**Kick-off memo: delta robot case packing machine**

We build packing lines to order, each for a single customer. Several food packers now fill cartons by hand between a case erector and a sealer, and cannot keep staff on the job. They need a top-loading delta robot case packer that fits that gap. Plan for 60 machines a year.

**The work**
- Packs are flat-topped, 240 x 166 x 50 mm. They arrive from the back in single file, long side in line with travel, 1,077 mm above the floor.
- Cartons are 378 x 270 mm outside in 4 mm board. They are 297 mm high, or 412 mm with the flaps up. They cross the front from right to left, 378 mm side along the travel, on a deck 592 mm high.
- Each carton takes five layers of two packs, with the 240 mm side across the carton.
- With a carton in place: 28 layers a minute at 3 kg a layer, and 60 a minute at 1 kg.

**The place**
- The erector's and sealer's conveyors stand 2,250 mm apart. Their guards will join ours where the cartons pass.
- The guarded cell may take 1.8 x 1.8 m of floor. Conveyors and the operator's panel may stand out from it.
- Height over everything: 2.8 m.
- Mass: 1,000 kg at most, the limit of the customers' lift trucks.
- Dry indoor hall, dusty with board fibre, with the odd splash. The mains cabinet must reach IP54.
- Supply: 380 V three-phase, 5 kW, and air at 6 bar.

**People**
- Operators stand beside the machine all shift and must see the packing.
- Guard distances follow ISO 13857. Opening an access door or pressing the emergency stop must bring everything to a safe stop.
- The customer's own fitter must be able to change a drive or a belt with hand tools.

---

**Turning the corner without turning the pack**

Sixty layers a minute is 120 packs a minute. Picking packs singly would need 120 robot cycles, so the head takes a whole layer and the packs must wait in pairs.

A camera over the incoming belt could find them, but the robot would still collect two packs at two places. I use a collating belt with pockets. If it ran in line with the infeed, the packs would lie end to end, at least 480 mm for two, and no pair would fit the carton. Run at right angles to the infeed, it lays them side by side: the pack keeps its heading and only its travel changes. Three axes are enough.

The pocket pitch follows from the carton. The belt has 12.7 mm links, and a pair of flights takes 16.7 mm of each pitch. Fourteen links leave 161 mm, too short for a 166 mm pack. Sixteen put two packs over 369.2 mm in a carton 370 mm long inside. Fifteen give a 190.5 mm pitch, a 173.8 mm pocket and a 356.5 mm span, with 13.5 mm to spare. The head can therefore set the pair down exactly as it picked it up. Across the carton there is 11 mm on each side. The pocket guides use 2 mm of that and the carton's play between its rails 4 mm.

At 93 rpm on a 40-tooth sprocket the collator reaches 47 m/min, so one step takes at least 0.24 s of the 0.5 s available. Packs leave the infeed at about 0.9 m/s and drop 135 mm onto the collator. Free fall alone takes 0.17 s, which leaves 0.09 s for the belt's ramps and the pack's settling. That this is enough isn't shown; it must be worked out before release, and a shortfall needs a faster belt drive or a shorter drop. A slow pack could stay propped on the chute, so a photocell watches the drop and the belt steps only when it is clear.

**A robot over two conveyors**

The carton lane runs along the front and the collator behind it, 370 mm apart, with the robot hung above both. The cabinet sits on the rear rail above the infeed, where it needs no stand of its own.

The cranks are 380 mm and the rods 930 mm. Cup lips travel at 1,070 mm, so a carried pack clears the raised flaps by 16 mm. For the bottom layer they go down to 650 mm, where the rear crank stands about 78° below level; its limit is 95°.

Each shoulder has a 3.2 N m servo motor and a 25:1 planetary reducer: 3.2 x 25 x 0.94 = 75 N m rated, 226 N m peak, at 720°/s. The brake holds 4 x 25 = 100 N m. Plate, head, rods and load come to about 8.5 kg; hung from one crank they ask 83 N x 0.38 m = 32 N m.

The output shaft runs in two taper roller bearings back to back, because the crank is overhung. The crank hub has a key and a slit clamp. At peak torque the key alone presses on the aluminium with 226,000 / 16 / (40 x 3) = 118 MPa, under half its yield.

The crank is a 60 mm aluminium tube. At its bored ends, 2.2 mm thick, the full 226 N m gives 226,000 / 5,570 = 41 MPa. Each rod is a 16 x 1.5 mm tube in 7075. With the crank in its raised home pose, peak torque loads a rod with 226 / 0.38 / 2 / 0.64 = 465 N; it buckles at π² x 71,700 x 1,815 / 930² = 1,485 N. The ball joints are stainless studs in acetal seats that screw up to take wear.

**Reaching the carton's floor**

Fingers would have to go down beside the packs, where there is no room. I use twelve 30 mm bellows cups, six to a pack. At -60 kPa on a mean diameter of 21.4 mm they lift 12 x 360 mm² x 0.06 = 259 N, against 29 N of dead weight at 3 kg. I estimate that acceleration and friction raise the demand to about 100 N at 60 layers a minute. An electric vane blower makes the vacuum, so the cups draw no plant air while they hold. Each cup has its own check valve.

The gripper bar is 350 mm long and dips into a 370 mm mouth. Its ends are bevelled to push a leaning flap aside.

**A frame that lifts in one piece**

Bolted profile would be quick to build, but its joints can creep under a robot that reverses all day. I weld S235 tube, 100 x 100 x 5 for posts and top beams. A crank at peak pushes with 226 / 0.38 = 595 N. Shared by four posts hinged at the floor under beams taken as stiff, that sways the top by 150 x 2,020³ / (3 x 210,000 x 2.7 million) = 0.7 mm, before rails and sills help. A 10 mm wall would add about 180 kg and break the lift limit.

Two 60 mm high tubes carry the robot's mounting plate. All three cranks at peak bend them by 0.24 mm, taken as simply supported.

**Sixty a year**

Most of the machine is laser-cut, folded or sawn, with drilling jigs, because that needs no tooling per customer. Food-side sheet is stainless 304; cabinet sheet is coated steel. Two families earn a pattern or a mould. The robot base is grey iron, cast round one core: a weldment would need three ears held at 120° and then the same machining. The drive covers are moulded ABS, 180 of each half a year. Shafts and joint parts are turned. Guards are routed polycarbonate, so that operators see the work.

Frameless motors, reducers, brakes, encoders, worm gearmotors, chains, belts, cups and the pendant's swivels are bought.

**Cables, assembly and service**

One unbroken cable runs from each servo amplifier to its drive. Vacuum tubes hang in loops from valves behind the doors and follow one rod of each front pair. Most other runs lie in open rings along the frame.

The frame is welded and coated first. Each shoulder is built on the bench as a bearing unit, a reducer and a motor unit. They are bolted into the base in that order, because the reducer covers the bearing unit's screws, and then the robot is hoisted under its plate. Cranks, rods and head follow, then bed, conveyors, cabinet, roof units, pendant, guards and doors. For service, two screws drop a cover and bare the whole drive. The conveyor gearmotors slide off their shafts from outside, two of them once the left panes round them are off.

**Check against the memo**

The model that follows still lacks the changes asked for below. Its release waits until the guards are closed and stiffened, and until the conveyors stop soon enough or the doors have locks.

- 3 kg at 28 layers a minute: the static figures hold; to be tested.
- 1 kg at 60: to be tested, with no reserve. I estimate 71 N m root mean square over a carton and 77 N m on the lowest layer, against 75 N m rated. The torques must first be worked out from the modelled masses; if they stay this close, the motors must be larger or the head lighter.
- The average rate is lower, because the next carton needs 445 mm at 0.28 m/s, about 1.6 s.
- Pack and carton fit: met on nominal sizes. A pack can sit 3.9 mm off the middle of its pocket, which leaves under 3 mm at the carton's end, so the carton's stopping accuracy is to be tested. The customer has yet to name the tolerances of packs and cartons, which use up the same gap.
- Carton gap: met. The lane is 2,234 mm long, 8 mm short at each end. Deck heights of 592 and 1,077 mm: met.
- Cell: met, 1.53 x 1.63 m with the cabinet. Height: met, 2.53 m at the signal tower.
- Mass: about 900 kg by estimate; the panes and steel still to come must be summed against the 1,000 kg before release; to be weighed.
- Power: motor and control ratings add up to 3 + 0.92 + 0.75 + 0.24 = 4.9 kW. The input, with losses, is to be measured. At full ratings the losses exceed the 0.1 kW left, but the robot does not need its 3 kW. For the lowest layer, at 60 a minute, the cranks turn through about 215°, 184° and 165° out and back, 9.8 rad in a second. Even at my estimated peak of 143 N m all the way, that takes 143 x 9.8 = 1.4 kW, and 5 - 1.4 - 0.92 - 0.75 - 0.24 = 1.7 kW remain for losses. Air at 6 bar: met, as the stops are rated at it and the regulator takes 10 bar.
- IP54: gasket and louvred filters are chosen for it; to be tested. Dust and splashes at the drives: open, as their fans blow hall air in through bare slots. These need filters, and the motors' heat a new sum.
- Safe stop: doors and button act on a two-channel relay, which stops the robot and 0.2 s later cuts the air and the power to all drives; to be proven on each machine. Still missed at the doors: at ISO 13855's 1.6 m/s a hand goes 320 mm in 0.2 s, and the carton chain runs about 230 mm behind them. The conveyors must stop sooner, or the doors need locks.
- ISO 13857: met at the infeed, whose 868 mm tunnel exceeds the 850 mm asked. Not met overall: the roof, the lowest 270 mm on all four sides and gaps round two gearmotors in the left wall are open and need an assessment on site. Fixed panes must close the strip above the floor and the roof, there clear of the cranks, which rise above the frame, and fitted covers the gaps round the gearmotors, until the standard's distances hold. Their weight comes on top of the 900 kg. The lane's ends rely on the neighbours' guards.
- Hand-tool service: to be tested. The reducers have jacking threads, but the endless infeed belt comes off only after one side plate.

Three weak spots remain. The vacuum loops are too short for the shoulders' full range, and one shoulder run alone can hit the cell, so the working zone must be set before the first move. The lower side panes are held only at the posts and will give under a hand; they need a push test. Before that, they must be stiffened with steel that is carried by the posts and goes round the conveyors' openings; it too adds to the 900 kg.

design.py (build123d, millimetres) builds the pieces and their assembly, and ends with product, the parts list, where each made piece names the folder of its shop programs. Its other words: bodies: what moves as one, the first standing still; joins: how the copies of a body hold; joints: a tree, each at 0 in the pose drawn; stops: copies that meet at the end of a range; loops: pins that close a linkage; couples: gears, screws, belts and cables; springs: their two ends; cables: drawn only; order: each copy with the way it comes from, and how far; show: about six seconds of the product at work; yearly: how many are made in a year; spec: the ratings, loads, sizes and flows of such a product; drives: what moves each axis; tools: tool points with their payload. Part 1 of 7:

FILE: design.py
"""Top-loading case packer: a three-axis delta robot in a welded cell, with three conveyors, vacuum head and pendant."""

import math
from collections import defaultdict
from contextlib import contextmanager
from functools import cache

from build123d import *


# ---------------------------------------------------------------- cell
CELL, CELL_TOP = 1500, 2200
POST, WALL, TUBE_R = 100, 5, 10
OUTER, INNER, POST_AT = CELL / 2, CELL / 2 - POST, (CELL - POST) / 2
POST_TOP, BEAM_Z = CELL_TOP - POST, CELL_TOP - POST / 2
FOOT_Z, FOOT_PLATE, FOOT_HEX_Z = 60, 20, 35
POST_Z = FOOT_Z + FOOT_PLATE
SILL, SILL_TOP = 80, 350
SILL_Y = OUTER - SILL / 2
RAIL_H, RAIL_ZS = 60, (1100, 1750)
BACK_RAIL_H, BACK_RAIL_TOP = 80, 1467
GUSSET, GUSSET_T = 30, 12
VENT = 6.5  # lets hot air out of a closed tube while it is welded
SHELF_T, PAD_T, PAD = 8, 12, 230
LEFT_SHELF, RIGHT_SHELF = (-740, -160, -160, 170), (120, 740, -160, 250)  # x0, x1, y0, y1
GUARD_T, GUARD_SCREW_AT, GUARD_LAP = 5, 675, 45
SIDE_GUARD_ZS, BACK_GUARD_ZS, PANE_CLAMP = (1170, 1270, 1620, 2060), (1130, 1340), (36, 55, 8)
LANE_GUARD_ZS, SKIRT_ZS, LOWER_BACK_ZS, UPPER_BACK_ZS = (730, 1020), (310, 650), (400, 700, 1000), (1520, 1790, 2060)
RAIL_SCREW_XS, SILL_SCREW_XS, STAY_SCREW_XS, STAY_SCREW_Z = (-300, 0, 300), (-230, 230), (-250, 150), 15
SKIRT_TOP, PANE_GAP, PANE_HOLE, LEAD_HOLE, LEAD_HOLE_AT = 688, 4, 7, 44, (622, 1300)
DOOR_RIB, DOOR_RIB_X = 50, 10
DOOR_T, DOOR_GAP, DOOR_Z0, DOOR_Z1, DOOR_OPEN = 6, 4, 354, 2095, 90
HINGE_ZS, HINGE_H, HINGE_LEAF, HINGE_T, HINGE_OUT = (900, 1850), 65, 33, 4, 7
HINGE_HOLE_X, HINGE_HOLE_ZS = 22, (-20, 0, 20)
CATCH_X, CATCH_Y, CATCH_HOLES = 45, -728, 16
STRIKE_W, STRIKE_H, STRIKE_T, STRIKE_HOLES, STRIKE_ZS = 36, 20, 6, 11, (DOOR_Z0 + 11, DOOR_Z1 - 11)
DOOR_STOP, DOOR_STOP_GAP, SILL_STOP_X, SILL_STOP_L = 12, 3, 225, 250  # square bars behind the doors' edges; the gap is the catches' push
SPARE_POST_HOLES = [(20, 1427), (20, 1411), (30, 1357)]
RING, CLIP, RING_WALL, RING_L = (64, 32), (26, 16), 4, 14  # the room inside cable rings and clips
BEAM_RINGS, BEAM_SIDE_RINGS, BRIDGE_RINGS, POST_RINGS, POST_CLIP_X = (-520, -290, -80, 290, 520), (-290, 290), (-280, 520), (560, 870, 1180), 718
TIE_RINGS, BEARER_RING_YS, SILL_CLIPS = (-200, 200), (450, -400), (-400, 50, 500)

# ---------------------------------------------------------------- delta robot
ROBOT_X, ROBOT_Y, SHOULDER_Z = -20, -30, 2040
AZIMUTHS = (-30, 90, 210)
SHOULDER_R, CRANK, ROD, WRIST_R = 250, 380, 930, 70
CRANK_UP, CRANK_HIGHEST, CRANK_LOWEST = 14, 45, 95
RATIO, MOTOR_RATED, MOTOR_PEAK, MOTOR_RPM, GEAR_EFFICIENCY = 25, 3.2, 9.6, 3000, 0.94
ELBOW_R = SHOULDER_R + CRANK * math.cos(math.radians(CRANK_UP))
ELBOW_Z = SHOULDER_Z + CRANK * math.sin(math.radians(CRANK_UP))
ROD_LEAN = math.degrees(math.asin((ELBOW_R - WRIST_R) / ROD))
WRIST_Z = ELBOW_Z - ROD * math.cos(math.radians(ROD_LEAN))
ROBOT_BEAM_X, MOUNT_T, MOUNT_SIZE = 180, 15, (440, 380)
MOUNT_Z = CELL_TOP - RAIL_H - MOUNT_T
MOUNT_PCD, MOUNT_BOLT_AT, MOUNT_DOWEL_AT, MOUNT_DOWEL = 250, (60, 180, 300), (120, 240), 12
MOUNT_FIT, MOUNT_SLOT = MOUNT_DOWEL + 0.03, 16  # one dowel sits in a reamed hole, the other in a slot of the same width that points at it
MOUNT_HOLDS = [(x, y) for x in (-90, 90) for y in (-160, 160)]  # four M6 screws hold the plate here while these are cut
BASE_FLAT, BASE_CORNER, BASE_LOW, BASE_HIGH, BASE_WALL, DRAFT = 165, 215, 82, 72, 12, 1.5
BASE_PAD_D, BASE_MOUTH, BASE_ROOM_TOP, DRAIN_D, DRAIN_PCD = 290, 180, 56, 6.6, 100
BASE_TOP = MOUNT_Z - SHOULDER_Z
POD_W, POD_H, POD_R, POD_END, POD_TIP_R, POD_DRAFT, POD_WALL, POD_GAP = 156, 164, 42, 445, 36, 1, 3.5, 1.5
POD_SEAM, POD_SEAM_GAP = 38, 0.5  # under the pod's top
POD_FAN, POD_FAN_Z, POD_SLOT, POD_SLOT_PITCH, POD_OUTLET_ZS = (60, 15, 50, 26), 255, (40, 5), 8.5, (150, 390)  # fan: side, depth, hole pitch, hub

# Stations along a shoulder's axis, from the crank's middle plane into the pod
EAR_Z0, EAR_Z1, SEAT_Z, SEAT_D, SEAT_TAP = 54, 82, 85, 140, 18
HOUSING_Z0, HOUSING_Z1, HOUSING_D, PILOT_D = 48, 132, 140, 100
DRIVE_PCD, HOUSING_BOLT_AT, MOTOR_BOLT_AT, HOUSING_BOLT_Z = 120, range(15, 360, 60), range(45, 360, 60), 105
ORING_BORES, ORING_CORD, ORING_GROOVE, ORING_DEPTH = (95, 104), 2, 2.7, 1.5
GREASE_Z, GREASE_AT, GREASE_WAY, LEAD_IN = 122, (90, 180), 4.5, 1
PIN, HOUSING_PIN_AT, ZERO_R, ZERO_AT, ZERO_L = 5, 45, 43, 40, 26  # a pin through the hub into the housing holds the crank level, to set the encoder's zero
COVER_SCREW_Z, COVER_SCREW_AT, COVER_POST, POD_SOCKET_Z, POD_SOCKET_HOLE = 96, (90, 270), 8, 350, 25.5
TAIL_SCREW_Z, TAIL_POST = 324, 22
TAPER_D, TAPER_OD, TAPER_T, TAPER_ZS = 35, 72, 18.25, (78, 100)  # taper roller bearings 30207, back to back
SEAT_FIT, BORE_FIT = 0.012, 0.02  # bearing seats: m5 on shafts, N7 in housings
SUN_FIT, SUN_NECK, MOTOR_SEAL = 0.015, (21, 3), (18, 35, 7)  # the sun is pressed cold over its key, and a puller grips it by its neck
SEAL_D, SEAL_W, SEAL_Z = 50, 8, 49
HUB_D, HUB_Z0, HUB_Z1, HUB_BORE = 88, -42, 44, 32
SHAFT_Z0, THREAD_Z1, STUB_NECK, SPLINE_Z0, STUB_Z1, RELIEF_Z, SHAFT_TAP, ROTOR_COLLAR = -38, 127, 25, 139, 152, 114.5, 22, 36
HUB_KEY, HUB_KEY_Z = (10, 8, 50), 5
SPLINE_MODULE, SPLINE_TEETH, SPLINE_ANGLE, SPLINE_SHIFT, SPLINE_PLAY = 1, 27, 20, 0.5, 0.01  # involute spline on the DIN 867 rack: 37 MPa on its flanks at 260 N m
SPLINE_ROOT, SPLINE_BORE, SPLINE_D, SPLINE_GROOVES = (SPLINE_MODULE * (SPLINE_TEETH + 2 * (SPLINE_SHIFT + h)) for h in (-1.25, -0.9, 1, 1.25))
SPLINE_LEAD = 0.1  # degrees of helix on the shaft's teeth, which take up the play as the carrier is pushed home; drawn straight
JACKING_AT, JACKING_TAP = (0, 180), 12  # two of the motor's M6 screws, turned in here, push the reducer off
REDUCER_D, REDUCER_Z1, REDUCER_PILOT, RING_D, SUN_D, SUN_Z0, SUN_Z1 = 136, 202, 90, 100, 25, 179.5, 197.5
MOTOR_D, MOTOR_FLANGE_Z, MOTOR_Z1, SPIGOT = 104, 210, 318, 4
FRONT_BEARING, FRONT_BEARING_Z = (20, 47, 14), 206  # 6204
REAR_BEARING, REAR_BEARING_Z, PRELOAD_GAP = (17, 40, 12), 312, 1.9  # 6203; it slides in its seat against a wave washer
WAVE_OD, WAVE_ID, WAVE_T = 39.6, 33.2, 0.5  # 3.55 high when free
STATOR_D, STATOR_BORE, STACK, STACK_Z, STATOR_RIM, WINDING, AIR_GAP, ROTOR_BORE = 85, 50.2, 60, 234, 2.2, 10, 0.6, 30
MOTOR_LEAD_Z, MOTOR_LEAD_AT = 306, 245
PLUG_D, PLUG_L, PLUG_KNEE = 28, 78, 42  # M23
SHIELD_Z1, SHIELD_PCD, SHIELD_SCREW_AT = 330, 96, range(45, 360, 90)
TAIL_D, SUN_KEY, SUN_KEY_Z, BRAKE_KEY, BRAKE_KEY_Z = 14, (5, 5, 12), 189, (5, 5, 16), 345
BRAKE_D, BRAKE_L, BRAKE_PCD, BRAKE_SCREW_AT, BRAKE_FLANGE, BRAKE_DISC, BRAKE_PLATE = 87, 42.3, 72, (90, 210, 330), 6, 6, 5
ENCODER_PLATE_T, ENCODER_BORE, ENCODER_EARS, ENCODER_H, ENCODER_SET_Z, ENCODER_PLAY = 5, 8, 25, 22, 11, 0.02
ENCODER_Z = SHIELD_Z1 + BRAKE_L + ENCODER_PLATE_T
STANDOFF, STANDOFF_AT, BOARD_D, BOARD_T, FAN_PLUG_AT = 30, (30, 150, 270), 84, 1.6, 8

# Crank, rods and moving plate
CAP_D, CAP_T = 76, 10
CRANK_D, CRANK_WALL, CRANK_SEAT, BOND, CRANK_PIN, CRANK_PIN_HOLE = 60, 2.5, 55.6, 0.1, (4, 8), 3.97
# Two M8 of class 12.9 at 22 kN (62 % of their proof load; 160 MPa under their hardened washers): the hub grips with 330 N m
HUB_SLIT, CLAMP_X, CLAMP_SEAT, CLAMP_BORE, CLAMP_TAP, CLAMP_ZS = 2, -27, 14, 17, 22, (-21, 23)
NECK_X, NECK_W, COLLAR_X, COLLAR_D, SPIGOT_L, HUB_HOLLOW = 50, 68, 62, 64, 40, 42
TIP_BACK, TIP_NOSE, TIP_FLAT_BACK, LUG, TIP_HOLLOW, TIP_HOLLOW_END = 45, 24, 22, 48, 46, -31
BALL, BALL_SPACING, STUD_NECK, STUD_SEAT, STUD_THREAD, STUD_THREAD_L, STUD_HEX = 22, 108, 12, 10, 8, 13.5, 6
STUD_SHANK, STUD_FLAT, STUD_RELIEF = (BALL_SPACING - LUG) / 2 + STUD_SEAT, 1.5, (6.2, 2.5)
HEAD_D, HEAD_T, ROD_OFFSET, LINER_D, LINER_T = 38, 17, 2.5, 26, 4
LID_THREAD, LID_TOP, LID_PINS, LID_HOLLOW = 27, 14, 11, 17  # M27 x 1
LID_TAKE_UP, LID_LOCK_Y = 0.8, 3.5
HEAD_OUT = ROD_OFFSET + HEAD_T / 2
ROD_D, ROD_WALL, ROD_SEAT, SHANK, ROD_SPIGOT, ROD_GAP = 16, 1.5, 13.5, 110, 30, 0.5
SPRING_AT, SPRING_D, SPRING_WIRE, SPRING_COILS, SPRING_FREE, ANCHOR_L = 100, 12, 1.4, 30, 62, 10
SPRING_L = BALL_SPACING + 2 * ROD_OFFSET - ROD_D - 2 * ANCHOR_L
CLIP_AT, TUBE_D, CLIP_OUT, TUBE_PITCH = (600, 685, 770), 10, 17.5, 13
CLIP_EYES = [(CLIP_OUT + k * TUBE_PITCH, 0) for k in range(3)]
PLATE_T, PLATE_HUB, LUG_END = 24, 84, 84
TOOL_PCD, TOOL_PILOT, TOOL_SCREW_AT, TOOL_DOWEL = 31.5, 20, range(45, 360, 90), 5  # ISO 9409-1-31.5-4-M5

# Vacuum head
STEM_D, STEM_BORE, STEM_L, BAR_L, BAR_W, BAR_WAIST, BAR_T, BAR_LEAD = 44, 13, 56, 350, 110, 50, 8, 6
BAR_Z = WRIST_Z - PLATE_T / 2 - STEM_L - BAR_T
GROUP_X, CUP_PITCH, CUP_BAR_T, HANG_L = 111, 42, 16, 173
FRONT_HANGER, REAR_HANGER, FRONT_HANGER_D, REAR_HANGER_D = (-CUP_PITCH, -44), (0, 44), 28, 20  # from the middle of a group
CUP_ROW, CUP_ARM, CUP_PORT = 20, 18, 8.8  # a second row of cups stands behind the first
CUP_Z, CUP_H = BAR_Z - HANG_L - CUP_BAR_T, 41
G18, G18_PITCH = 9.73, 0.907  # G1/8

# ---------------------------------------------------------------- conveyors; x runs along each, from its middle, and z = 0 at its shafts
LANE, SIDE_T, TRACK_Y = 292, 5, 102
SHAFT_D, JOURNAL, JOURNAL_END, SHAFT_KEY, GEARBOX_MID = 30, 25, 286, (8, 7, 32), 68
END_KEY_Y, SLEEVE_D, SLEEVE_L, SLEEVE_SCREW_Z = 268, 40, 130, 121
GEARBOX_FACE, SHAFT_CAP_D, SHAFT_CAP_EARS = 114, 58, 38
LANE_BEARING, BLOCK_D, BLOCK_T, BLOCK_SQUARE = (25, 52, 15), 116, 18, 68  # 6205
TORQUE_XS, TORQUE_Z, TORQUE_W, HEAD_ROOM = (85, 105), 46, 24, 15
WHEEL_R, WHEEL_W, CHAIN_T, CHAIN_W, CHAIN_PITCH, CHAIN_TAB = 78, 40, 9, 82.5, 38.1, 5
SPACER, STRIP_T, STRIP_W, RETURN_D = 20, 12, 50, 16
BEARER, BEARER_WALL, BEARER_R, BEARER_XS, BEARER_END = 80, 4, 8, (ROBOT_X - 465, ROBOT_X + 465), 735
LUG_PLATE, LUG_BOLT_X = (150, 56, 8), 58
BED_TOP = SILL_TOP + LUG_PLATE[2] + BEARER
TIE_Y, PROP_X, BRACKET_T, BRACKET_FOOT, BRACKET_HOLE = 40, -310, 5, 50, 32
CARTON_Y, CARTON_Z, CARTON_HALF = -370, 505, 1030
SIDE_R, SIDE_LOW, SIDE_SWEEP, CHAIN_LOW, CHAIN_SWEEP = 82, -5, 330, 12, 300
CARTON_SPACERS, RETURN_XS, CARTON_FOOT_W, CARTON_FOOT_Z = (-870, -452, 0, 400, 880), (-700, -330, 340, 700), 64, 14
GUIDE_L, GUIDE_H, GUIDE_T, GUIDE_ZS, GUIDE_XS, GUIDE_BRACKET_W, GUIDE_BRACKET_T, GUIDE_HOLE_ZS = 2210, 35, 12, (200, 243), (-610, 138, 630), 45, 8, (28, 62)
EYE_XS, EYE_HOLES, EYE_LENS, EYE_WINDOW = (-60, 296), 16, 32, 14
FLARE_L, FLARE, FLARE_R = 65, 20, 40
STOP_HOLE, STRIP_SINK, IDLER_SLEEVE, AXLE_D, AXLE_TAP = 14, 14.4, (35, 2.5), SHAFT_D - 0.08, 20
STOP_XS, STOP_Z, STOP_SHAFT, STOP_SWING, STOP_EARS, STOP_BODY, PAWL_T, PAWL_REACH = (-180, 265), 38, 12, 30, 36, 40, 8, 66
CARTON_SIZE, CARTON_WALL = (378, 270, 412), 4
PRODUCT_W, PRODUCT_L, PRODUCT_H = 166, 240, 50  # two packs make a layer
# Two packs in their pockets span 356.5: the outer cups' lips lie 10 inside their ends, 6 at the worst, and the carton has 13.5 to spare
LINK, FLIGHT_LINKS, FLIGHTS, BELT_TEETH = 12.7, 15, 17, 40
FLIGHT_PITCH = FLIGHT_LINKS * LINK
COLLATOR_X, COLLATOR_Z, COLLATOR_SHIFT, COLLATOR_HALF = -178, 855, 23, (FLIGHTS * FLIGHT_LINKS - BELT_TEETH) * LINK / 4
COLLATOR_END, COLLATOR_LOW, COLLATOR_HIGH, COLLATOR_LIP, COVER_T, COVER_WING = 818, -160, 102, 36, 2, 40
COLLATOR_SPACERS, COLLATOR_TIES = (-517, -249, -161, 378, 556), (-500, 0, 500)
COLLATOR_TIE_Z, COLLATOR_LEG_W, COLLATOR_LEG_Z, COVER_ZS = -138, 90, -120, (-120, 50)
RETURN_RAIL, RETURN_SCREW_XS, FLIGHT_EYE_AT = (1120, 28, 40), (-440, -60, 440), (COLLATOR_HALF + 96, 6)
FLIGHT_BELT_W, FLIGHT_W, FLIGHT_T, FLIGHT_H, FENCE_XS, FENCE_H = 280, 220, 4, 18, (-517, -97, 323), 37
FENCE_LAP, FENCE_FOOT, POCKET_GUIDE_T, POCKET_MOUTH, POCKET_TAPER = 45, 15, 5, 6, 140
HOOD_BAR, HOOD_PLAY, HOOD_SCREW_XS = (20, 8), 3, (-770, -600)
CHUTE_W, CHUTE_L, CHUTE_SLOPE, CHUTE_Y, CHUTE_FOOT_H = 190, 36, 72, 150, 15
BARREL_D, BARREL_L, BARREL_NOSE, BARREL_HOLE, BARREL_NUT = 12, 55, 8, 12.4, (17, 4)
OVERRUN_EYE_Z, DROP_EYE_AT, DROP_EAR = 22, (538, -28), 28
LIP_BAR_L, LIP_SCREW_X, PACK_STOP = 250, 110, (40, 30)
INFEED_X, INFEED_Y, INFEED_Z, INFEED_HALF = 350, 608, 1030, 400
PACK_GUIDE_Z, PACK_GUIDE_T, PACK_GUIDE_MOUTH, PACK_PLAY, PACK_GUIDE_XS = 73.5, 15, 20, 2, (-320, -30, 250)
LID_POST, LID_POST_XS, LID_POST_IN, PACK_EYE_AT = 25, (-370, 10, 370), 10, (90, 57)
PAN_XS, PAN_BAR_ZS = (-468, -100), (-44, 37)
DRUM_R, BELT_T, BELT_W, INFEED_SIDE_R, INFEED_GUIDE_Z, INFEED_SPACERS = 44, 3, 250, 62, 86, (-280, 0, 280)
TAKE_UP, JACK_BAR, JACK_H, JACK_X, JACK_SCREW = 12, 12, 30, INFEED_HALF - 26, 40
STAND_XS, SADDLE_W, SADDLE_Z, SADDLE_HOLE_Z, POLE_D, POLE_WALL, POLE_Z0 = (-290, 240), 80, -80, -25, 48, 3, 210
STAY_H, STAY_Z, STAY_HOLE_Y = 50, 1070, 36

# ---------------------------------------------------------------- cabinet, roof and pendant
SHEET = 2
CABINET_W, CABINET_D, CABINET_H, CABINET_LIP = 1020, 200, 528, 28
CABINET_BOLTS = [(x, y) for x in (-380, 380) for y in (30, 72)]
JAMB_X, JAMB_SCREW_ZS, GASKET_T = (CABINET_W - CABINET_LIP) / 2, (180, CABINET_H - 180), 2  # the gasket is 3 thick when free
CABINET_LIP_SCREWS = [(x, z) for x in range(-470, 471, 235) for z in (CABINET_LIP / 2, CABINET_H - CABINET_LIP / 2)]
CABINET_JAMB_SCREWS = [(x, z) for x in (-JAMB_X, JAMB_X) for z in JAMB_SCREW_ZS]
CABINET_COVER_SCREWS = CABINET_LIP_SCREWS + CABINET_JAMB_SCREWS
CABINET_GLAND_Y, CABINET_TOP_GLANDS, CABINET_FLOOR_GLANDS = 140, (-400, -290, -195, 40, 200, 300, 400), (-300, 100, 185, 270, 355, 440)
OUTLET_AT, AIR_FILTER, AIR_WAY, FILTER_MAT = (300, 420), (125, 14), 112, 5  # filter: side, depth
TRAY_W, TRAY_H, TRAY_OUT, GEAR_FOOT = 940, 450, 18, 3
FAN, FAN_AT, FAN_HOLE, FAN_FL, RELEASE_AT = (120, 25, 105, 42), (-300, 100), 4.3, 4, (400, 120)  # fan: side, depth, hole pitch, hub
FAN_S, FAN_T, FAN_P, FAN_HUB = FAN
FAN_BLADES, FAN_ARMS, FAN_ARM, FAN_WIRE = 7, 4, 3.4, 1.5
EARTH_STUD, TRAY_EARTHS, COVER_EARTH, HOOD_EARTH, FRAME_EARTH, FACE_EARTH_Z = 5, [(-390, 90), (-430, 200), (-200, 70)], (-430, 300), (-100, 40), (270, -65), -100
BACK_EARTH, RAIL_EARTH = (-190, -120), (-260, 17)
GEAR = {  # width, height, depth, and the places (x, z) on the tray
    "Servo amplifier": (85, 170, 160, [(200, 375), (300, 375), (400, 375)]),
    "Controller": (150, 170, 110, [(40, 375)]),
    "Power supply": (60, 125, 115, [(-110, 375)]),
    "Fuse block": (36, 90, 80, [(-58, 375)]),
    "Safety relay": (45, 100, 115, [(-195, 375)]),
    "Inverter": (70, 140, 130, [(100, 170), (185, 170), (270, 170)]),
    "Contactor": (45, 85, 95, [(-120, 170), (-180, 170)]),
    "Breaker": (54, 85, 70, [(-300, 170)]),
    "Control breaker": (36, 85, 70, [(-235, 170)]),
    "Drive breaker": (54, 85, 70, [(-50, 170), (20, 170)]),
    "Mains terminals": (110, 60, 55, [(-300, 375)]),
}
GLAND_HOLE, GLAND_H = 25.4, 30  # where several leads share a gland, it has a seal with a hole for each
SMALL_GLAND_X, SMALL_GLAND_HOLE = -130, 12.4  # in the cabinet's top for the reset's pair, in its floor for the earth bond
BOX_X, BOX_Y, BOX_W, BOX_D, BOX_H, BOX_FOOT = 403, 45, 484, 290, 170, 26
BOX_SCREWS = [(x, s * (BOX_D / 2 + 17)) for x in (-165, 165) for s in (-1, 1)]
BOX_END_GLANDS, BOX_GLAND_Z, BOX_BACK_GLAND = (-60, 10), 60, -140
BOX_OPENING, BOX_LID_LAP = (-205, 145, -105, 105), 22  # x0, x1, y0, y1
BOX_LID_SCREWS = [(x, y + math.copysign(BOX_LID_LAP / 2, y)) for x in BOX_OPENING[:2] for y in BOX_OPENING[2:]]
TERMINALS_L, TOWER_AT, PANEL_HOLE = 300, (205, -95), 22.4
ROOF_Z = CELL_TOP + SHELF_T
BLOWER_AT, BLOWER_AXIS, RELIEF_AT, BLOWER_FEET = (-548, -130), 120, (-76, 0, 132), [(x, y) for x in (-80, 80) for y in (85, 220)]
STARTER_AT, STARTER_SIZE, TEE_AT, TEE_SIZE = (-382, 40), (106, 100, 228), (-270, -60), (70, 70, 60)
VALVE_XS, VALVE_Z, VALVE_HOLE_Z, HANGER_T, HANGER_SCREW_Z = (-552, 575), 1915, 24, 8, 2150
PANEL_UNITS = {"Valve island": (135, 45, 50, 535, 2070), "Vacuum switch": (72, 40, 88, 503, 1975), "Blow-off valve": (120, 55, 92, 527, 1695)}  # width, depth, height, x, z
AIR_UNIT_X, AIR_UNIT_HOLES, AIR_PORT, AIR_INLET = 575, 25, (42, -32, 122), (34, -32, 96)
DUMP_X, DUMP_W, DUMP_HOLES, DUMP_TOP, DUMP_PLUG = 507, 40, 11, 166, -88
HANGER_W, HANGER_ARM = 36, 24
SWIVEL_AT, SWIVEL_FLANGE, SWIVEL_BOLTS, SWIVEL_Z = (625, -625), 130, 50, CELL_TOP + PAD_T
ARM_TUBE, ARM_WALL, ARM_R, ARM_Z, ARM_REACH, ARM_TURN, ARM_SWING, PENDANT_SWING = 70, 4, 10, 2320, 1040, -21, (-60, 80), (-90, 90)
FITTING, ROOT_MOUTH, ELBOW_MOUTH, ELBOW_DROP, ARM_INSERT, ARM_SCREWS, ARM_PLAY = 88, 118, 150, 130, 60, (16, 38), 0.6
MOUTH_RIM, MOUTH_RIM_L = 3, 8
CASE_W, CASE_H, CASE_D, CASE_TOP, PROFILE, PROFILE_WALL, PROFILE_R = 590, 565, 140, 1873, 55, 3, 4
COUPLING_H, COUPLING_FLANGE_H, COUPLING_BOLTS = 137, 30, 26
CORNER_HOLLOW, CORNER_DEPTH, CORNER_PLAY, HOLDER_TAP = (42, 126, 8), 48, 0.5, 12
GROMMET_HOLE, HEAD_HOLE, DOUBLER = 30, 11, (120, 128, 6)
CORNER_CHAMFER, CORNER_SPIGOT, FACE_BACK, FACE_FLANGE, FACE_SCREW_Z = 20, 14, 3, 28, 150
HMI, HMI_Z, SCREEN, HMI_CUTOUT, HMI_SCREWS = (424, 335), 31, (345, 256), (384, 295), (202, 120)
BUTTON_Z, BUTTON_XS = -186, (-118, -38, 42, 122)
HANDLE_D, HANDLE_WALL, HANDLE_OUT, HANDLE_Y, HANDLE_Z, HOLDER_H = 32, 2, 46, -42, 208, 48
BACK_SCREWS = [(s * (CASE_W - PROFILE) / 2, t * 150) for s in (-1, 1) for t in (-1, 1)] + [(s * 160, t * (CASE_H - PROFILE) / 2) for s in (-1, 1) for t in (-1, 1)]

# ---------------------------------------------------------------- threads and fasteners
PITCH = {3: 0.5, 4: 0.7, 5: 0.8, 6: 1, 8: 1.25, 10: 1.5, 12: 1.75, 16: 2}
TAP_DRILL = {3: 2.5, 4: 3.3, 5: 4.2, 6: 5, 8: 6.8, 10: 8.5, 12: 10.2, 16: 14}
CLEAR = {3: 3.4, 4: 4.5, 5: 5.5, 6: 6.6, 8: 9, 10: 11, 12: 13.5, 16: 17.5}
CAP_HEAD = {3: (5.5, 2.5), 4: (7, 3), 5: (8.5, 4), 6: (10, 5), 8: (13, 6), 10: (16, 8), 16: (24, 14)}  # ISO 4762: across, key
BUTTON_HEAD = {4: (7.6, 2.5), 5: (9.5, 3), 6: (10.5, 4), 8: (14, 5), 10: (17.5, 6)}  # ISO 7380: across, key
HEX_HEAD = {5: 8, 8: 13}  # ISO 4017: across flats
NUT = {4: (7, 3.2), 5: (8, 4.7), 16: (24, 14.8)}  # ISO 4032: across flats, height
WASHER = {5: (5.3, 15, 1.2), 8: (8.4, 16, 1.6)}  # ISO 7093 and ISO 7089: bore, across, thickness
RIVET_HOLE, RIVET_NUT = {5: 7, 8: 11}, {5: (12, 5.5), 8: (19, 8)}  # blind rivet nuts: their hole; length and thread
TAPPING_PILOT, TOOTHED_T = 3.3, 0.6
EDGE_BREAK = 0.25  # on sheet edges that a hand meets
KEY_DEPTH = {5: 3, 8: 4, 10: 5}  # DIN 6885: depth in the shaft, by the key's width

X, Y, Z = Vector(1, 0, 0), Vector(0, 1, 0), Vector(0, 0, 1)
UP, DOWN = (Align.CENTER, Align.CENTER, Align.MIN), (Align.CENTER, Align.CENTER, Align.MAX)
SIDES = (-1, 1)


# ================================================================ features that many pieces share
def polar(r, angle, z=0):
    return Vector(r * math.cos(math.radians(angle)), r * math.sin(math.radians(angle)), z)


def ring(pcd, angles, z=0):
    return [polar(pcd / 2, a, z) for a in angles]


def square(side, z=0):
    return [Vector(s * side / 2, t * side / 2, z) for s in SIDES for t in SIDES]


def barrel(d, length, way, *points, mode=Mode.ADD):
    """Round bosses that start at the points and run along way."""
    with Locations(*[Plane(tuple(p), z_dir=way) for p in points]):
        Cylinder(d / 2, length, align=UP, mode=mode)


def drill(d, depth, way, *points):
    barrel(d, depth, way, *points, mode=Mode.SUBTRACT)


def tap(m, depth, way, *points):
    """Blind tapped holes; the core hole goes three pitches deeper."""
    drill(m, depth, way, *points)
    drill(TAP_DRILL[m], depth + 3 * PITCH[m], way, *points)


def block(xs, ys, zs, mode=Mode.ADD):
    with Locations((sum(xs) / 2, sum(ys) / 2, sum(zs) / 2)):
        Box(abs(xs[1] - xs[0]), abs(ys[1] - ys[0]), abs(zs[1] - zs[0]), mode=mode)


def hexagon(flats, z0, z1, mode=Mode.ADD):
    with BuildSketch(Plane.XY.offset(z0)) as outline:
        RegularPolygon(flats / 2, 6, major_radius=False)
    extrude(outline.sketch, z1 - z0, mode=mode)


def keyseat(key, d, z, side=X):
    """A round-ended seat for a parallel key in a shaft of diameter d along z."""
    with BuildSketch(Plane(side * (d / 2 - KEY_DEPTH[key[0]]) + Z * z, x_dir=Z, z_dir=side)) as seat:
        SlotOverall(key[2], key[0])
    extrude(seat.sketch, key[1], mode=Mode.SUBTRACT)


def keyway_top(key, d):
    return d / 2 + key[1] - KEY_DEPTH[key[0]] + 0.3


def outline(points, plane=Plane.XY):
    with BuildSketch(plane) as sketch:
        Polygon(*points, align=None)
    return sketch.sketch


def half_section(z0, outside, inside=(), edge=0.5):
    """Half section of a turned piece from z0: steps (diameter, up to z) outside and inside, with its sharp edges chamfered."""
    chains = []
    for steps in (outside, inside or [(0, outside[-1][1])]):
        starts = [z0, *(z for _, z in steps)]
        chains.append([Vector(d / 2, z) for (d, end), start in zip(steps, starts) for z in (start, end)])
    corners, points = chains[0] + chains[1][::-1], []
    for before, p, after in zip(corners[-1:] + corners, corners, corners[1:] + corners[:1]):
        sharp = edge and p.X > 0 and (p - before).cross(after - p).Z > 0 and min((p - before).length, (after - p).length) > 1.9 * edge
        points += [p + (q - p).normalized() * edge for q in (before, after)] if sharp else [p]
    return outline([(p.X, p.Y) for p in points], Plane.XZ)


def box_section(plane, w, h, wall, r):
    with BuildSketch(plane) as section:
        RectangleRounded(w, h, r)
        RectangleRounded(w - 2 * wall, h - 2 * wall, r - wall, mode=Mode.SUBTRACT)
    return section.sketch


def bent_section(plane, t, *points):
    """Sheet of thickness t along its middle line, bent at an inside radius of 1.5 t."""
    with BuildSketch(plane) as section:
        with BuildLine():
            FilletPolyline(*points, radius=2 * t)
        trace(line_width=t)
    return section.sketch


def break_edges(sheet, size):
    """Chamfers the cut edges of a sheet; with no size they stay as the laser leaves them."""
    def is_square(edge):
        normals = [face.normal_at(edge @ 0.5) for face in sheet.faces() if edge in face.edges()]
        one, other = normals[0], normals[-1]
        return one.dot(other) < 0.5 and not sheet.is_inside(edge @ 0.5 + (one - other) * 0.1)

    if size:
        chamfer(sheet.edges().filter_by(is_square), size)


# ================================================================ welded cell
def post(front=(), side=(), back=()):
    """A post about its own axis, with heights from the floor; tapped holes (across, z) in its front and back, (side, across, z) in its sides."""
    with BuildPart() as tube:
        extrude(box_section(Plane.XY.offset(POST_Z), POST, POST, WALL, TUBE_R), POST_TOP - POST_Z)
        for x, z in front:
            drill(5, WALL, Y, (x, -POST / 2, z))
        for s, y, z in side:
            drill(5, WALL, X * -s, (s * POST / 2, y, z))
        for x, z in back:
            drill(5, WALL, -Y, (x, POST / 2, z))
        drill(VENT, WALL, -Y, (0, POST / 2, POST_Z + POST))
    return tube.part


def door_post(s, more=()):
    hinges = [(s * (HINGE_HOLE_X - POST / 2), z + up) for z in HINGE_ZS for up in HINGE_HOLE_ZS]
    return post(front=hinges + list(more), side=[(s, POST_AT - GUARD_SCREW_AT, z) for z in SKIRT_ZS + LANE_GUARD_ZS + SIDE_GUARD_ZS])


def back_post(s, behind=(), inside=()):
    return post(side=[(s, GUARD_SCREW_AT - POST_AT, z) for z in SKIRT_ZS + LANE_GUARD_ZS + SIDE_GUARD_ZS] + [(-s, 0, z) for z in inside],
                back=[(s * (GUARD_SCREW_AT - POST_AT), z) for z in LOWER_BACK_ZS + BACK_GUARD_ZS + UPPER_BACK_ZS] + list(behind))


def make_left_door_post():
    return door_post(-1, SPARE_POST_HOLES)


def make_right_door_post():
    return door_post(1)


def make_left_back_post():
    return back_post(-1, [(s * HINGE_HOLE_X, STAY_Z) for s in SIDES])


def make_right_back_post():
    return back_post(1, [(POST_CLIP_X - POST_AT, z) for z in POST_RINGS], POST_RINGS)


def top_beam(tapped=(), above=(), below=()):
    with BuildPart() as beam:
        extrude(box_section(Plane.YZ, POST, POST, WALL, TUBE_R), OUTER, both=True)
        extrude(outline([(-OUTER, -POST / 2), (OUTER, -POST / 2), (INNER, POST / 2), (-INNER, POST / 2)]), POST, both=True, mode=Mode.INTERSECT)  # mitres
        drill(VENT, WALL, -Y, (0, POST / 2, 0))
        drill(5, WALL, -Y, *[(x, POST / 2, 0) for x in BEAM_SIDE_RINGS], *[(x, POST / 2, z) for x, z in tapped])
        for x in above:
            drill(5, WALL, -Z, (x, 0, POST / 2))
        for x in below:
            drill(4, WALL, Z, (x, CATCH_Y + POST_AT, -POST / 2))
    return beam.part


def make_top_beam():
    return top_beam(above=BEAM_RINGS)


def make_header_beam():
    return top_beam([(x, s * VALVE_HOLE_Z) for x in VALVE_XS for s in SIDES], below=[s * CATCH_X + t * CATCH_HOLES for s in SIDES for t in SIDES])


def cell_rail(way, tapped):
    with BuildPart() as rail:
        extrude(box_section(Plane.YZ, POST, RAIL_H, WALL, TUBE_R), INNER, both=True)
        drill(VENT, WALL, Z, (INNER - POST, 0, -RAIL_H / 2))
        drill(5, WALL, way, *tapped)
    return rail.part


def make_rail():
    return cell_rail(Y, [(x, -POST / 2, 0) for x in RAIL_SCREW_XS])


def make_bridge_rail():
    return cell_rail(-Z, [(x, 0, RAIL_H / 2) for x in BRIDGE_RINGS])


def make_sill():
    with BuildPart() as sill:
        extrude(box_section(Plane.YZ, SILL, SILL, WALL, TUBE_R), INNER, both=True)
        drill(RIVET_HOLE[8], WALL, -Z, *[(x + s * LUG_BOLT_X, 0, SILL / 2) for x in BEARER_XS for s in SIDES])
        drill(4, WALL, -Z, *[(s * CATCH_X + t * CATCH_HOLES, CATCH_Y + SILL_Y, SILL / 2) for s in SIDES for t in SIDES])
        drill(5, WALL, -Y, *[(x, SILL / 2, 0) for x in SILL_SCREW_XS])
        drill(5, WALL, Z, *[(x, 0, -SILL / 2) for x in SILL_CLIPS])
    return sill.part


def make_back_rail():
    with BuildPart() as rail:
        extrude(box_section(Plane.YZ, POST, BACK_RAIL_H, WALL, TUBE_R), INNER, both=True)
        drill(RIVET_HOLE[8], WALL, -Z, *[(x, y - POST / 2, BACK_RAIL_H / 2) for x, y in CABINET_BOLTS])
        drill(5, WALL, Y, *[(x + s * holes, -POST / 2, 0) for x, holes in ((AIR_UNIT_X, AIR_UNIT_HOLES), (DUMP_X, DUMP_HOLES)) for s in SIDES])
        drill(5, WALL, -Y, (RAIL_EARTH[0], POST / 2, RAIL_EARTH[1]))
    return rail.part


def make_foot_plate():
    with BuildPart() as plate:
        with BuildSketch():
            RectangleRounded(POST, POST, TUBE_R)
        extrude(amount=FOOT_PLATE)
        drill(16, FOOT_PLATE, Z, (0, 0, 0))
    return plate.part


def make_gusset():
    with BuildPart() as gusset:
        with BuildSketch():
            Rectangle(GUSSET, GUSSET, align=(Align.MIN, Align.MIN))
            with Locations((GUSSET, GUSSET)):
                Circle(GUSSET - 6, mode=Mode.SUBTRACT)
        extrude(amount=GUSSET_T)
    return gusset.part


def stop_bar(length):
    with BuildPart() as bar:
        Box(DOOR_STOP, DOOR_STOP, length)
    return bar.part


def make_post_stop():
    """A door that is pushed inward bears on it along its whole hinged edge."""
    return stop_bar(DOOR_Z1 - DOOR_Z0)


def make_sill_stop():
    """On sill and header, it backs the door's short edges between post and catch."""
    return stop_bar(SILL_STOP_L)


MOUNT_BOLTS, MOUNT_DOWELS = (ring(MOUNT_PCD, [a + AZIMUTHS[0] for a in angles]) for angles in (MOUNT_BOLT_AT, MOUNT_DOWEL_AT))


def mounting_plate_blank(edge):
    with BuildPart() as plate:
        with BuildSketch():
            RectangleRounded(*MOUNT_SIZE, 70)
            Circle(60, mode=Mode.SUBTRACT)
        extrude(amount=MOUNT_T)
        break_edges(plate.part, edge)
        drill(CLEAR[16], MOUNT_T, Z, *MOUNT_BOLTS)
        drill(CLEAR[6], MOUNT_T, Z, *MOUNT_HOLDS)
    return plate.part


def dowel_slot():
    with BuildSketch(Plane(MOUNT_DOWELS[1], x_dir=MOUNT_DOWELS[0] - MOUNT_DOWELS[1], z_dir=Z)) as slot:
        SlotOverall(MOUNT_SLOT, MOUNT_FIT)
    return slot.sketch


def make_mounting_plate():
    with BuildPart() as plate:
        add(mounting_plate_blank(EDGE_BREAK))
        drill(MOUNT_FIT, MOUNT_T, Z, MOUNT_DOWELS[0])
        extrude(dowel_slot(), MOUNT_T, mode=Mode.SUBTRACT)
    return plate.part


def shelf(x0, x1, y0, y1):
    with BuildSketch() as sketch:
        with Locations(((x0 + x1) / 2, (y0 + y1) / 2)):
            RectangleRounded(x1 - x0, y1 - y0, 10)
    return sketch.sketch


BLOWER_BOLTS = [(BLOWER_AT[0] + x, BLOWER_AT[1] + y) for x, y in BLOWER_FEET]
STARTER_BOLTS = [(STARTER_AT[0], STARTER_AT[1] + s * (STARTER_SIZE[1] / 2 + 10)) for s in SIDES]
TEE_BOLTS = [(TEE_AT[0] - TEE_SIZE[0] / 2 - 10, TEE_AT[1] + s * 20) for s in SIDES]
TERMINAL_BOLTS = [(BOX_X + s * (TERMINALS_L / 2 + 8), BOX_Y - 30) for s in SIDES]


def make_blower_shelf(edge=EDGE_BREAK):
    with BuildPart() as plate:
        extrude(shelf(*LEFT_SHELF), SHELF_T)
        break_edges(plate.part, edge)
        drill(8, SHELF_T, Z, *BLOWER_BOLTS)
        drill(6, SHELF_T, Z, *STARTER_BOLTS, *TEE_BOLTS)
    return plate.part


def make_box_shelf(edge=EDGE_BREAK):
    with BuildPart() as plate:
        extrude(shelf(*RIGHT_SHELF), SHELF_T)
        break_edges(plate.part, edge)
        drill(5, SHELF_T, Z, FRAME_EARTH, *[(BOX_X + x, BOX_Y + y) for x, y in BOX_SCREWS])
        drill(4, SHELF_T, Z, *TERMINAL_BOLTS)
    return plate.part


def make_swivel_pad():
    with BuildPart() as pad:
        with BuildSketch():
            RectangleRounded(PAD, PAD, 15)
            Circle(20, mode=Mode.SUBTRACT)
        extrude(amount=PAD_T)
        drill(8, PAD_T, Z, *square(2 * SWIVEL_BOLTS))
    return pad.part


# ================================================================ guards
DOOR_HOLES = [(-HINGE_HOLE_X, z + up) for z in HINGE_ZS for up in HINGE_HOLE_ZS] + [(CATCH_X - INNER + s * STRIKE_HOLES, z) for z in STRIKE_ZS for s in SIDES]


def make_door():
    """Lies flat; x from the hinge line, y is the height."""
    with BuildPart() as door:
        extrude(shelf(-INNER + DOOR_GAP / 2, -DOOR_GAP, DOOR_Z0, DOOR_Z1), DOOR_T)
        drill(CLEAR[5], DOOR_T, Z, *DOOR_HOLES)
    return door.part


def make_door_rib():
    """Cemented on edge behind the door's free side, it keeps that straight between the two catches."""
    with BuildPart() as rib:
        block((-DOOR_T / 2, DOOR_T / 2), (0, DOOR_RIB), (DOOR_Z0 + DOOR_GAP, DOOR_Z1 - DOOR_GAP))
    return rib.part


def post_screws(heights):
    return [(s * GUARD_SCREW_AT, z) for s in SIDES for z in heights]


CARTON_WAY = (CARTON_Y - LANE / 2 - 12, CARTON_Y + LANE / 2 + 12, CARTON_Z - 12, CARTON_Z + WHEEL_R + CHAIN_T + CARTON_SIZE[2] + 12)
CARTON_EXIT = (-CARTON_WAY[1], -CARTON_WAY[0], *CARTON_WAY[2:])
COLLATOR_WAYS, CARTON_MOTOR_WAY = [(-188, 240, 0, COLLATOR_Z + COLLATOR_HIGH + HOOD_BAR[1] + SHEET + PANE_GAP), (-288, 0, 0, 870)], (82, 240, 390, 800)
INFEED_WAY = (-INFEED_X - LANE / 2 - 10, -INFEED_X + LANE / 2 + 10, INFEED_Z - 68, INFEED_Z + 116)
STAY_WAY = (INNER + PANE_GAP, OUTER, STAY_Z - STAY_H / 2 - PANE_GAP, STAY_Z + STAY_H / 2 + PANE_GAP)
CABINET_WAY = (-CABINET_W / 2 - PANE_GAP, CABINET_W / 2 + PANE_GAP, 0, BACK_RAIL_TOP + CABINET_H + PANE_GAP)
BACK_SEAM = BACK_RAIL_TOP - BACK_RAIL_H / 2
LANE_GUARD_SCREWS = post_screws(LANE_GUARD_ZS) + [(x, RAIL_ZS[0]) for x in RAIL_SCREW_XS]
STAY_BOLTS = {t: [(-x, STAY_Z + t * STAY_SCREW_Z) for x in STAY_SCREW_XS] for t in SIDES}
PANES = {
    "Side guard": (RAIL_ZS[0] + 20 + PANE_GAP, POST_TOP + 20, [], post_screws(SIDE_GUARD_ZS) + [(x, RAIL_ZS[1]) for x in RAIL_SCREW_XS]),
    "Left lane guard": (SKIRT_TOP + PANE_GAP, RAIL_ZS[0] + 20, [CARTON_EXIT, *COLLATOR_WAYS], LANE_GUARD_SCREWS),
    "Right lane guard": (SKIRT_TOP + PANE_GAP, RAIL_ZS[0] + 20, [CARTON_WAY], LANE_GUARD_SCREWS),
    "Left skirt": (SILL_TOP - SILL, SKIRT_TOP, [CARTON_EXIT, CARTON_MOTOR_WAY], post_screws(SKIRT_ZS)),
    "Right skirt": (SILL_TOP - SILL, SKIRT_TOP, [CARTON_WAY], post_screws(SKIRT_ZS)),
    "Lower back guard": (SILL_TOP - SILL + 15, STAY_Z - PANE_GAP / 2, [INFEED_WAY, STAY_WAY], post_screws(LOWER_BACK_ZS) + [(x, SILL_TOP - SILL / 2) for x in SILL_SCREW_XS]),
    "Back guard": (STAY_Z + PANE_GAP / 2, BACK_SEAM, [INFEED_WAY, STAY_WAY], post_screws(BACK_GUARD_ZS)),
    "Upper back guard": (BACK_SEAM + PANE_GAP, POST_TOP + 40, [CABINET_WAY], post_screws(UPPER_BACK_ZS)),
}


def guard(name, bolts=(), leads=()):
    low, high, ways, screws = PANES[name]
    with BuildPart() as pane:
        with BuildSketch() as view:
            with Locations((0, (low + high) / 2)):
                Rectangle(2 * (INNER + GUARD_LAP), high - low)
            for x0, x1, z0, z1 in ways:
                with Locations((x0, z0)):
                    Rectangle(x1 - x0, z1 - z0, align=Align.MIN, mode=Mode.SUBTRACT)
            fillet(view.vertices(), 6)
        extrude(amount=GUARD_T)
        drill(PANE_HOLE, GUARD_T, Z, *screws, *bolts)  # M5, with room for the pane to grow
        for x, z in leads:
            drill(LEAD_HOLE, GUARD_T, Z, (-x, z))
    return pane.part


def make_side_guard():
    return guard("Side guard")


def make_back_guard():
    return guard("Back guard", STAY_BOLTS[1], [LEAD_HOLE_AT])


def make_lower_back_guard():
    return guard("Lower back guard", STAY_BOLTS[-1])


def make_upper_back_guard():
    return guard("Upper back guard")


def make_left_lane_guard():
    return guard("Left lane guard")


def make_right_lane_guard():
    return guard("Right lane guard")


def make_left_skirt():
    return guard("Left skirt")


def make_right_skirt():
    return guard("Right skirt")


def make_pane_clamp():
    with BuildPart() as clamp:
        with BuildSketch():
            RectangleRounded(*PANE_CLAMP[:2], 5)
        extrude(amount=PANE_CLAMP[2])
        drill(CLEAR[5], PANE_CLAMP[2], Z, (0, 0, 0))
    return clamp.part


def cable_holder(w, h):
    """Cables run along x; they are laid in through the gap at the top, which also lets the driver in."""
    with BuildPart() as holder:
        extrude(box_section(Plane((0, 0, h / 2 + RING_WALL), x_dir=Y, z_dir=X), w + 2 * RING_WALL, h + 2 * RING_WALL, RING_WALL, RING_WALL + 2), RING_L / 2, both=True)
        block((-RING_L, RING_L), (-5.5, 5.5), (h, h + 2 * RING_WALL), Mode.SUBTRACT)
        drill(CLEAR[5], RING_WALL, Z, (0, 0, 0))
    return holder.part


def make_cable_ring():
    return cable_holder(*RING)


def make_cable_clip():
    return cable_holder(*CLIP)


def hinge_leaf(s):
    block((s * 6.5, s * HINGE_LEAF), (HINGE_OUT - HINGE_T, HINGE_OUT), (-HINGE_H / 2, HINGE_H / 2))
    drill(CLEAR[5], HINGE_OUT, Y, *[(s * HINGE_HOLE_X, 0, up) for up in HINGE_HOLE_ZS])


def make_hinge_fixed_leaf():
    with BuildPart() as leaf:
        hinge_leaf(1)
        barrel(6, HINGE_H, Z, (0, 0, -HINGE_H / 2))
        for s in SIDES:
            barrel(12, HINGE_H / 2 - 16.1, Z * s, (0, 0, s * 16.1))
            block((0, 7), (2, HINGE_OUT), (s * 16.1, s * HINGE_H / 2))
            barrel(12, 5, Z * s, (0, 0, s * HINGE_H / 2))
            block((-HINGE_OUT, 0), (-14, 0), (s * (HINGE_H / 2 + 0.3), s * (HINGE_H / 2 + 5)))  # the open door lies against it
    return leaf.part


def make_hinge_moving_leaf():
    with BuildPart() as leaf:
        hinge_leaf(-1)
        barrel(12, 32, Z, (0, 0, -16))
        block((-7, 0), (HINGE_OUT - HINGE_T, 6), (-16, 16))
        drill(6.1, 32, Z, (0, 0, -16))
    return leaf.part

def make_door_catch():
    with BuildPart() as catch:
        block((-23, 23), (-8, 8), (0, 4))
        block((-11, 11), (-OUTER + DOOR_T + STRIKE_T - CATCH_Y, 10), (0, 20))
        drill(CLEAR[4], 4, Z, *[(s * CATCH_HOLES, 0, 0) for s in SIDES])
    return catch.part


def make_door_strike():
    with BuildPart() as strike:
        Box(STRIKE_W, STRIKE_T, STRIKE_H, align=(Align.CENTER, Align.MIN, Align.CENTER))
        drill(5, STRIKE_T, Y, *[(s * STRIKE_HOLES, 0, 0) for s in SIDES])
    return strike.part


def make_foot_stud():
    with BuildPart() as stud:
        barrel(16, 100, Z, (0, 0, 0))
        hexagon(24, -9, 0)
        barrel(14, 10, -Z, (0, 0, -9))
        with Locations((0, 0, -21.5)):
            Sphere(10.5)
    return stud.part


def make_foot_base():
    with BuildPart() as base:
        revolve(outline([(0, -FOOT_HEX_Z), (40, -FOOT_HEX_Z), (40, -30), (15, -17), (0, -17)], Plane.XZ), Axis.Z)
        with Locations((0, 0, -21.5)):
            Sphere(10.5, mode=Mode.SUBTRACT)
    return base.part


# ================================================================ robot base and pods
def base_plan(less=0):
    """The hexagon of the base at its parting line: three long sides face the cranks."""
    flat, corner = BASE_FLAT - less, BASE_CORNER - less
    y = (corner - flat / 2) / math.sin(math.radians(60))
    with BuildSketch() as plan:
        Polygon(*[tuple(Vector(flat, s * y).rotate(Axis.Z, a))[:2] for a in (0, 120, 240) for s in SIDES], align=None)
        fillet(plan.vertices(), 60 - less)
    return plan.sketch


def base_hull(less, low, high, edge):
    with BuildPart() as hull:
        extrude(base_plan(less), high, taper=DRAFT)
        extrude(base_plan(less), low, dir=-Z, taper=DRAFT)
        levels = hull.faces().filter_by(Plane.XY).sort_by(Axis.Z)
        fillet(levels[0].edges() + levels[-1].edges(), edge)
    return hull.part


def base_ear():
    """The ear that carries one drive, drafted from the parting line."""
    lean = POD_H / 2 * math.tan(math.radians(DRAFT))
    root, tip = BASE_FLAT - 80, SHOULDER_R + POD_W / 2
    with BuildPart() as ear:
        with BuildSketch(Plane.XZ.offset(-EAR_Z0)) as side:
            Polygon((root, -POD_H / 2 + 20), (SHOULDER_R - 50, -POD_H / 2), (tip - lean, -POD_H / 2), (tip, 0), (tip - lean, POD_H / 2), (SHOULDER_R - 50, POD_H / 2), (root, POD_H / 2 - 40), align=None)
            fillet([v for v in side.vertices() if v.X > root + 1 and abs(v.Y) > 1], POD_R)
        extrude(amount=EAR_Z0 - EAR_Z1)
        extrude(outline([(EAR_Z0, 0), (EAR_Z0 + 2 * lean, -POD_H), (EAR_Z1 - 2 * lean, -POD_H), (EAR_Z1, 0), (EAR_Z1 - 2 * lean, POD_H), (EAR_Z0 + 2 * lean, POD_H)], Plane.YZ), 2 * tip, mode=Mode.INTERSECT)
    return ear.part


@cache
def base_casting():
    """The base's outside, without the faces that are machined."""
    with BuildPart() as base:
        add(base_hull(0, BASE_LOW, BASE_HIGH, 22))
        with PolarLocations(0, 3):
            add(base_ear())
        fillet(base.edges(Select.NEW), 5)
    return base.part


def base_room():
    return base_hull(BASE_WALL, BASE_LOW - BASE_WALL, BASE_ROOM_TOP, 10)


def padded_base(top):
    """The casting with the round pad that bolts under the mounting plate."""
    flank = [(BASE_PAD_D / 2 + (BASE_TOP - z) * math.tan(math.radians(30)), z) for z in (BASE_ROOM_TOP, top)]
    with BuildPart() as base:
        add(base_casting())
        revolve(outline([(0, BASE_ROOM_TOP), *flank, (0, top)], Plane.XZ), Axis.Z)
        fillet(base.edges(Select.NEW), 3)
    return base.part


def seat_boss(stock=0):
    with BuildPart() as boss:
        revolve(outline([(0, -6), (SEAT_D / 2 + 6, -6), (SEAT_D / 2 - stock, stock), (0, stock)], Plane.XZ), Axis.Z)
    return boss.part


def make_base():
    with BuildPart() as base:
        add(padded_base(BASE_TOP))
        add(base_room(), mode=Mode.SUBTRACT)
        drill(BASE_MOUTH, BASE_TOP, Z, (0, 0, 0))
        drill(DRAIN_D, BASE_LOW, -Z, *ring(DRAIN_PCD, MOUNT_BOLT_AT))  # they also hold the casting for its first cut
        drill(16, BASE_TOP, Z, *ring(MOUNT_PCD, MOUNT_BOLT_AT))
        drill(MOUNT_DOWEL, 15, -Z, *ring(MOUNT_PCD, MOUNT_DOWEL_AT, BASE_TOP))
        for a in (0, 120, 240):
            seat = Plane(Rot(0, 0, a) * Pos(SHOULDER_R, SEAT_Z, 0) * Rot(-90, 0, 0))
            with Locations(seat):
                add(seat_boss())
            drill(PILOT_D, SEAT_Z, -seat.z_dir, seat.origin)
            with Locations(seat):
                Cone(PILOT_D / 2, PILOT_D / 2 + LEAD_IN, LEAD_IN, align=DOWN, mode=Mode.SUBTRACT)
            drill(PIN, 7, -seat.z_dir, seat.from_local_coords(polar(DRIVE_PCD / 2, HOUSING_PIN_AT)))
            tap(8, SEAT_TAP, -seat.z_dir, *[seat.from_local_coords(p) for p in ring(DRIVE_PCD, HOUSING_BOLT_AT)])
    return base.part


POD_START = EAR_Z1 - 4
POD_SCREW_ZS = (COVER_SCREW_Z, TAIL_SCREW_Z)


def pod_hull(wall):
    with BuildPart() as hull:
        with BuildSketch(Plane.XY.offset(POD_START)):
            RectangleRounded(POD_W - 2 * wall, POD_H - 2 * wall, POD_R - wall)
        extrude(amount=POD_END - POD_START - wall, taper=POD_DRAFT)
        fillet(hull.faces().sort_by(Axis.Z)[-1].edges(), POD_TIP_R - wall)
    return hull.part


def pod_r(z):
    """How far the cover's top and underside lie from the axis."""
    return POD_H / 2 - (z - POD_START) * math.tan(math.radians(POD_DRAFT))


def below_rim():
    """The cover's rim follows the ear's draft, and stands off by more than the casting strays."""
    rim, level = EAR_Z1 + POD_GAP, POD_H / 2 - 2 * POD_WALL
    low = rim - level * math.tan(math.radians(DRAFT))
    with BuildPart() as wedge:
        extrude(outline([(-POD_H, 0), (POD_H, 0), (POD_H, low), (level, low), (0, rim), (-level, low), (-POD_H, low)], Plane.YZ), POD_W, both=True)
    return wedge.part


def pod_roof(z):
    """The plane of the pod's top at a station; its normal points up."""
    return Plane((0, -pod_r(z), z), x_dir=X, z_dir=Y.rotate(Axis.X, 180 - POD_DRAFT))


def pod_shell(seam, keep):
    with BuildPart() as shell:
        add(pod_hull(0))
        add([pod_hull(POD_WALL), below_rim()], mode=Mode.SUBTRACT)
        split(bisect_by=pod_roof(POD_START).offset(-seam), keep=keep)
    return shell.part


def make_pod_cover():
    """A trough that drops straight down after its two screws are out, and bares the whole drive."""
    with BuildPart() as cover:
        add(pod_shell(POD_SEAM + POD_SEAM_GAP, Keep.BOTTOM))
        drill(CLEAR[5], POD_H, Y, *[(0, 0, z) for z in POD_SCREW_ZS])
    return cover.part


def pod_openings():
    """Screw holes, the socket's hole, the fan's grille and the two outlets."""
    with BuildPart() as pins:
        holes = [(CLEAR[5], pod_roof(z).origin) for z in POD_SCREW_ZS] + [(POD_SOCKET_HOLE, pod_roof(POD_SOCKET_Z).origin)]
        for d, at in holes + [(CLEAR[4], pod_roof(POD_FAN_Z).from_local_coords(p)) for p in square(POD_FAN[2])]:
            barrel(d, POD_WALL + 2, Y, at - Y)
        for z, slots in ((POD_FAN_Z, 6), *[(z, 4) for z in POD_OUTLET_ZS]):
            with BuildSketch(Plane(pod_roof(z).origin - Y, x_dir=X, z_dir=Y)):
                with GridLocations(0, POD_SLOT_PITCH, 1, slots):
                    SlotOverall(*POD_SLOT)
            extrude(amount=POD_WALL + 2, taper=DRAFT)
    return pins.part


def make_pod_top():
    """It stays on the drive, with the socket and the fan."""
    with BuildPart() as top:
        add(pod_shell(POD_SEAM, Keep.TOP))
        add(pod_openings(), mode=Mode.SUBTRACT)
    return top.part


def hexagon_post(length):
    with BuildPart() as standoff:
        hexagon(8, 0, length)
        barrel(5, 8, -Z, (0, 0, 0))
        drill(5, 7, -Z, (0, 0, length))
    return standoff.part


def make_cover_post():
    return hexagon_post(COVER_POST)


def make_tail_post():
    return hexagon_post(TAIL_POST)
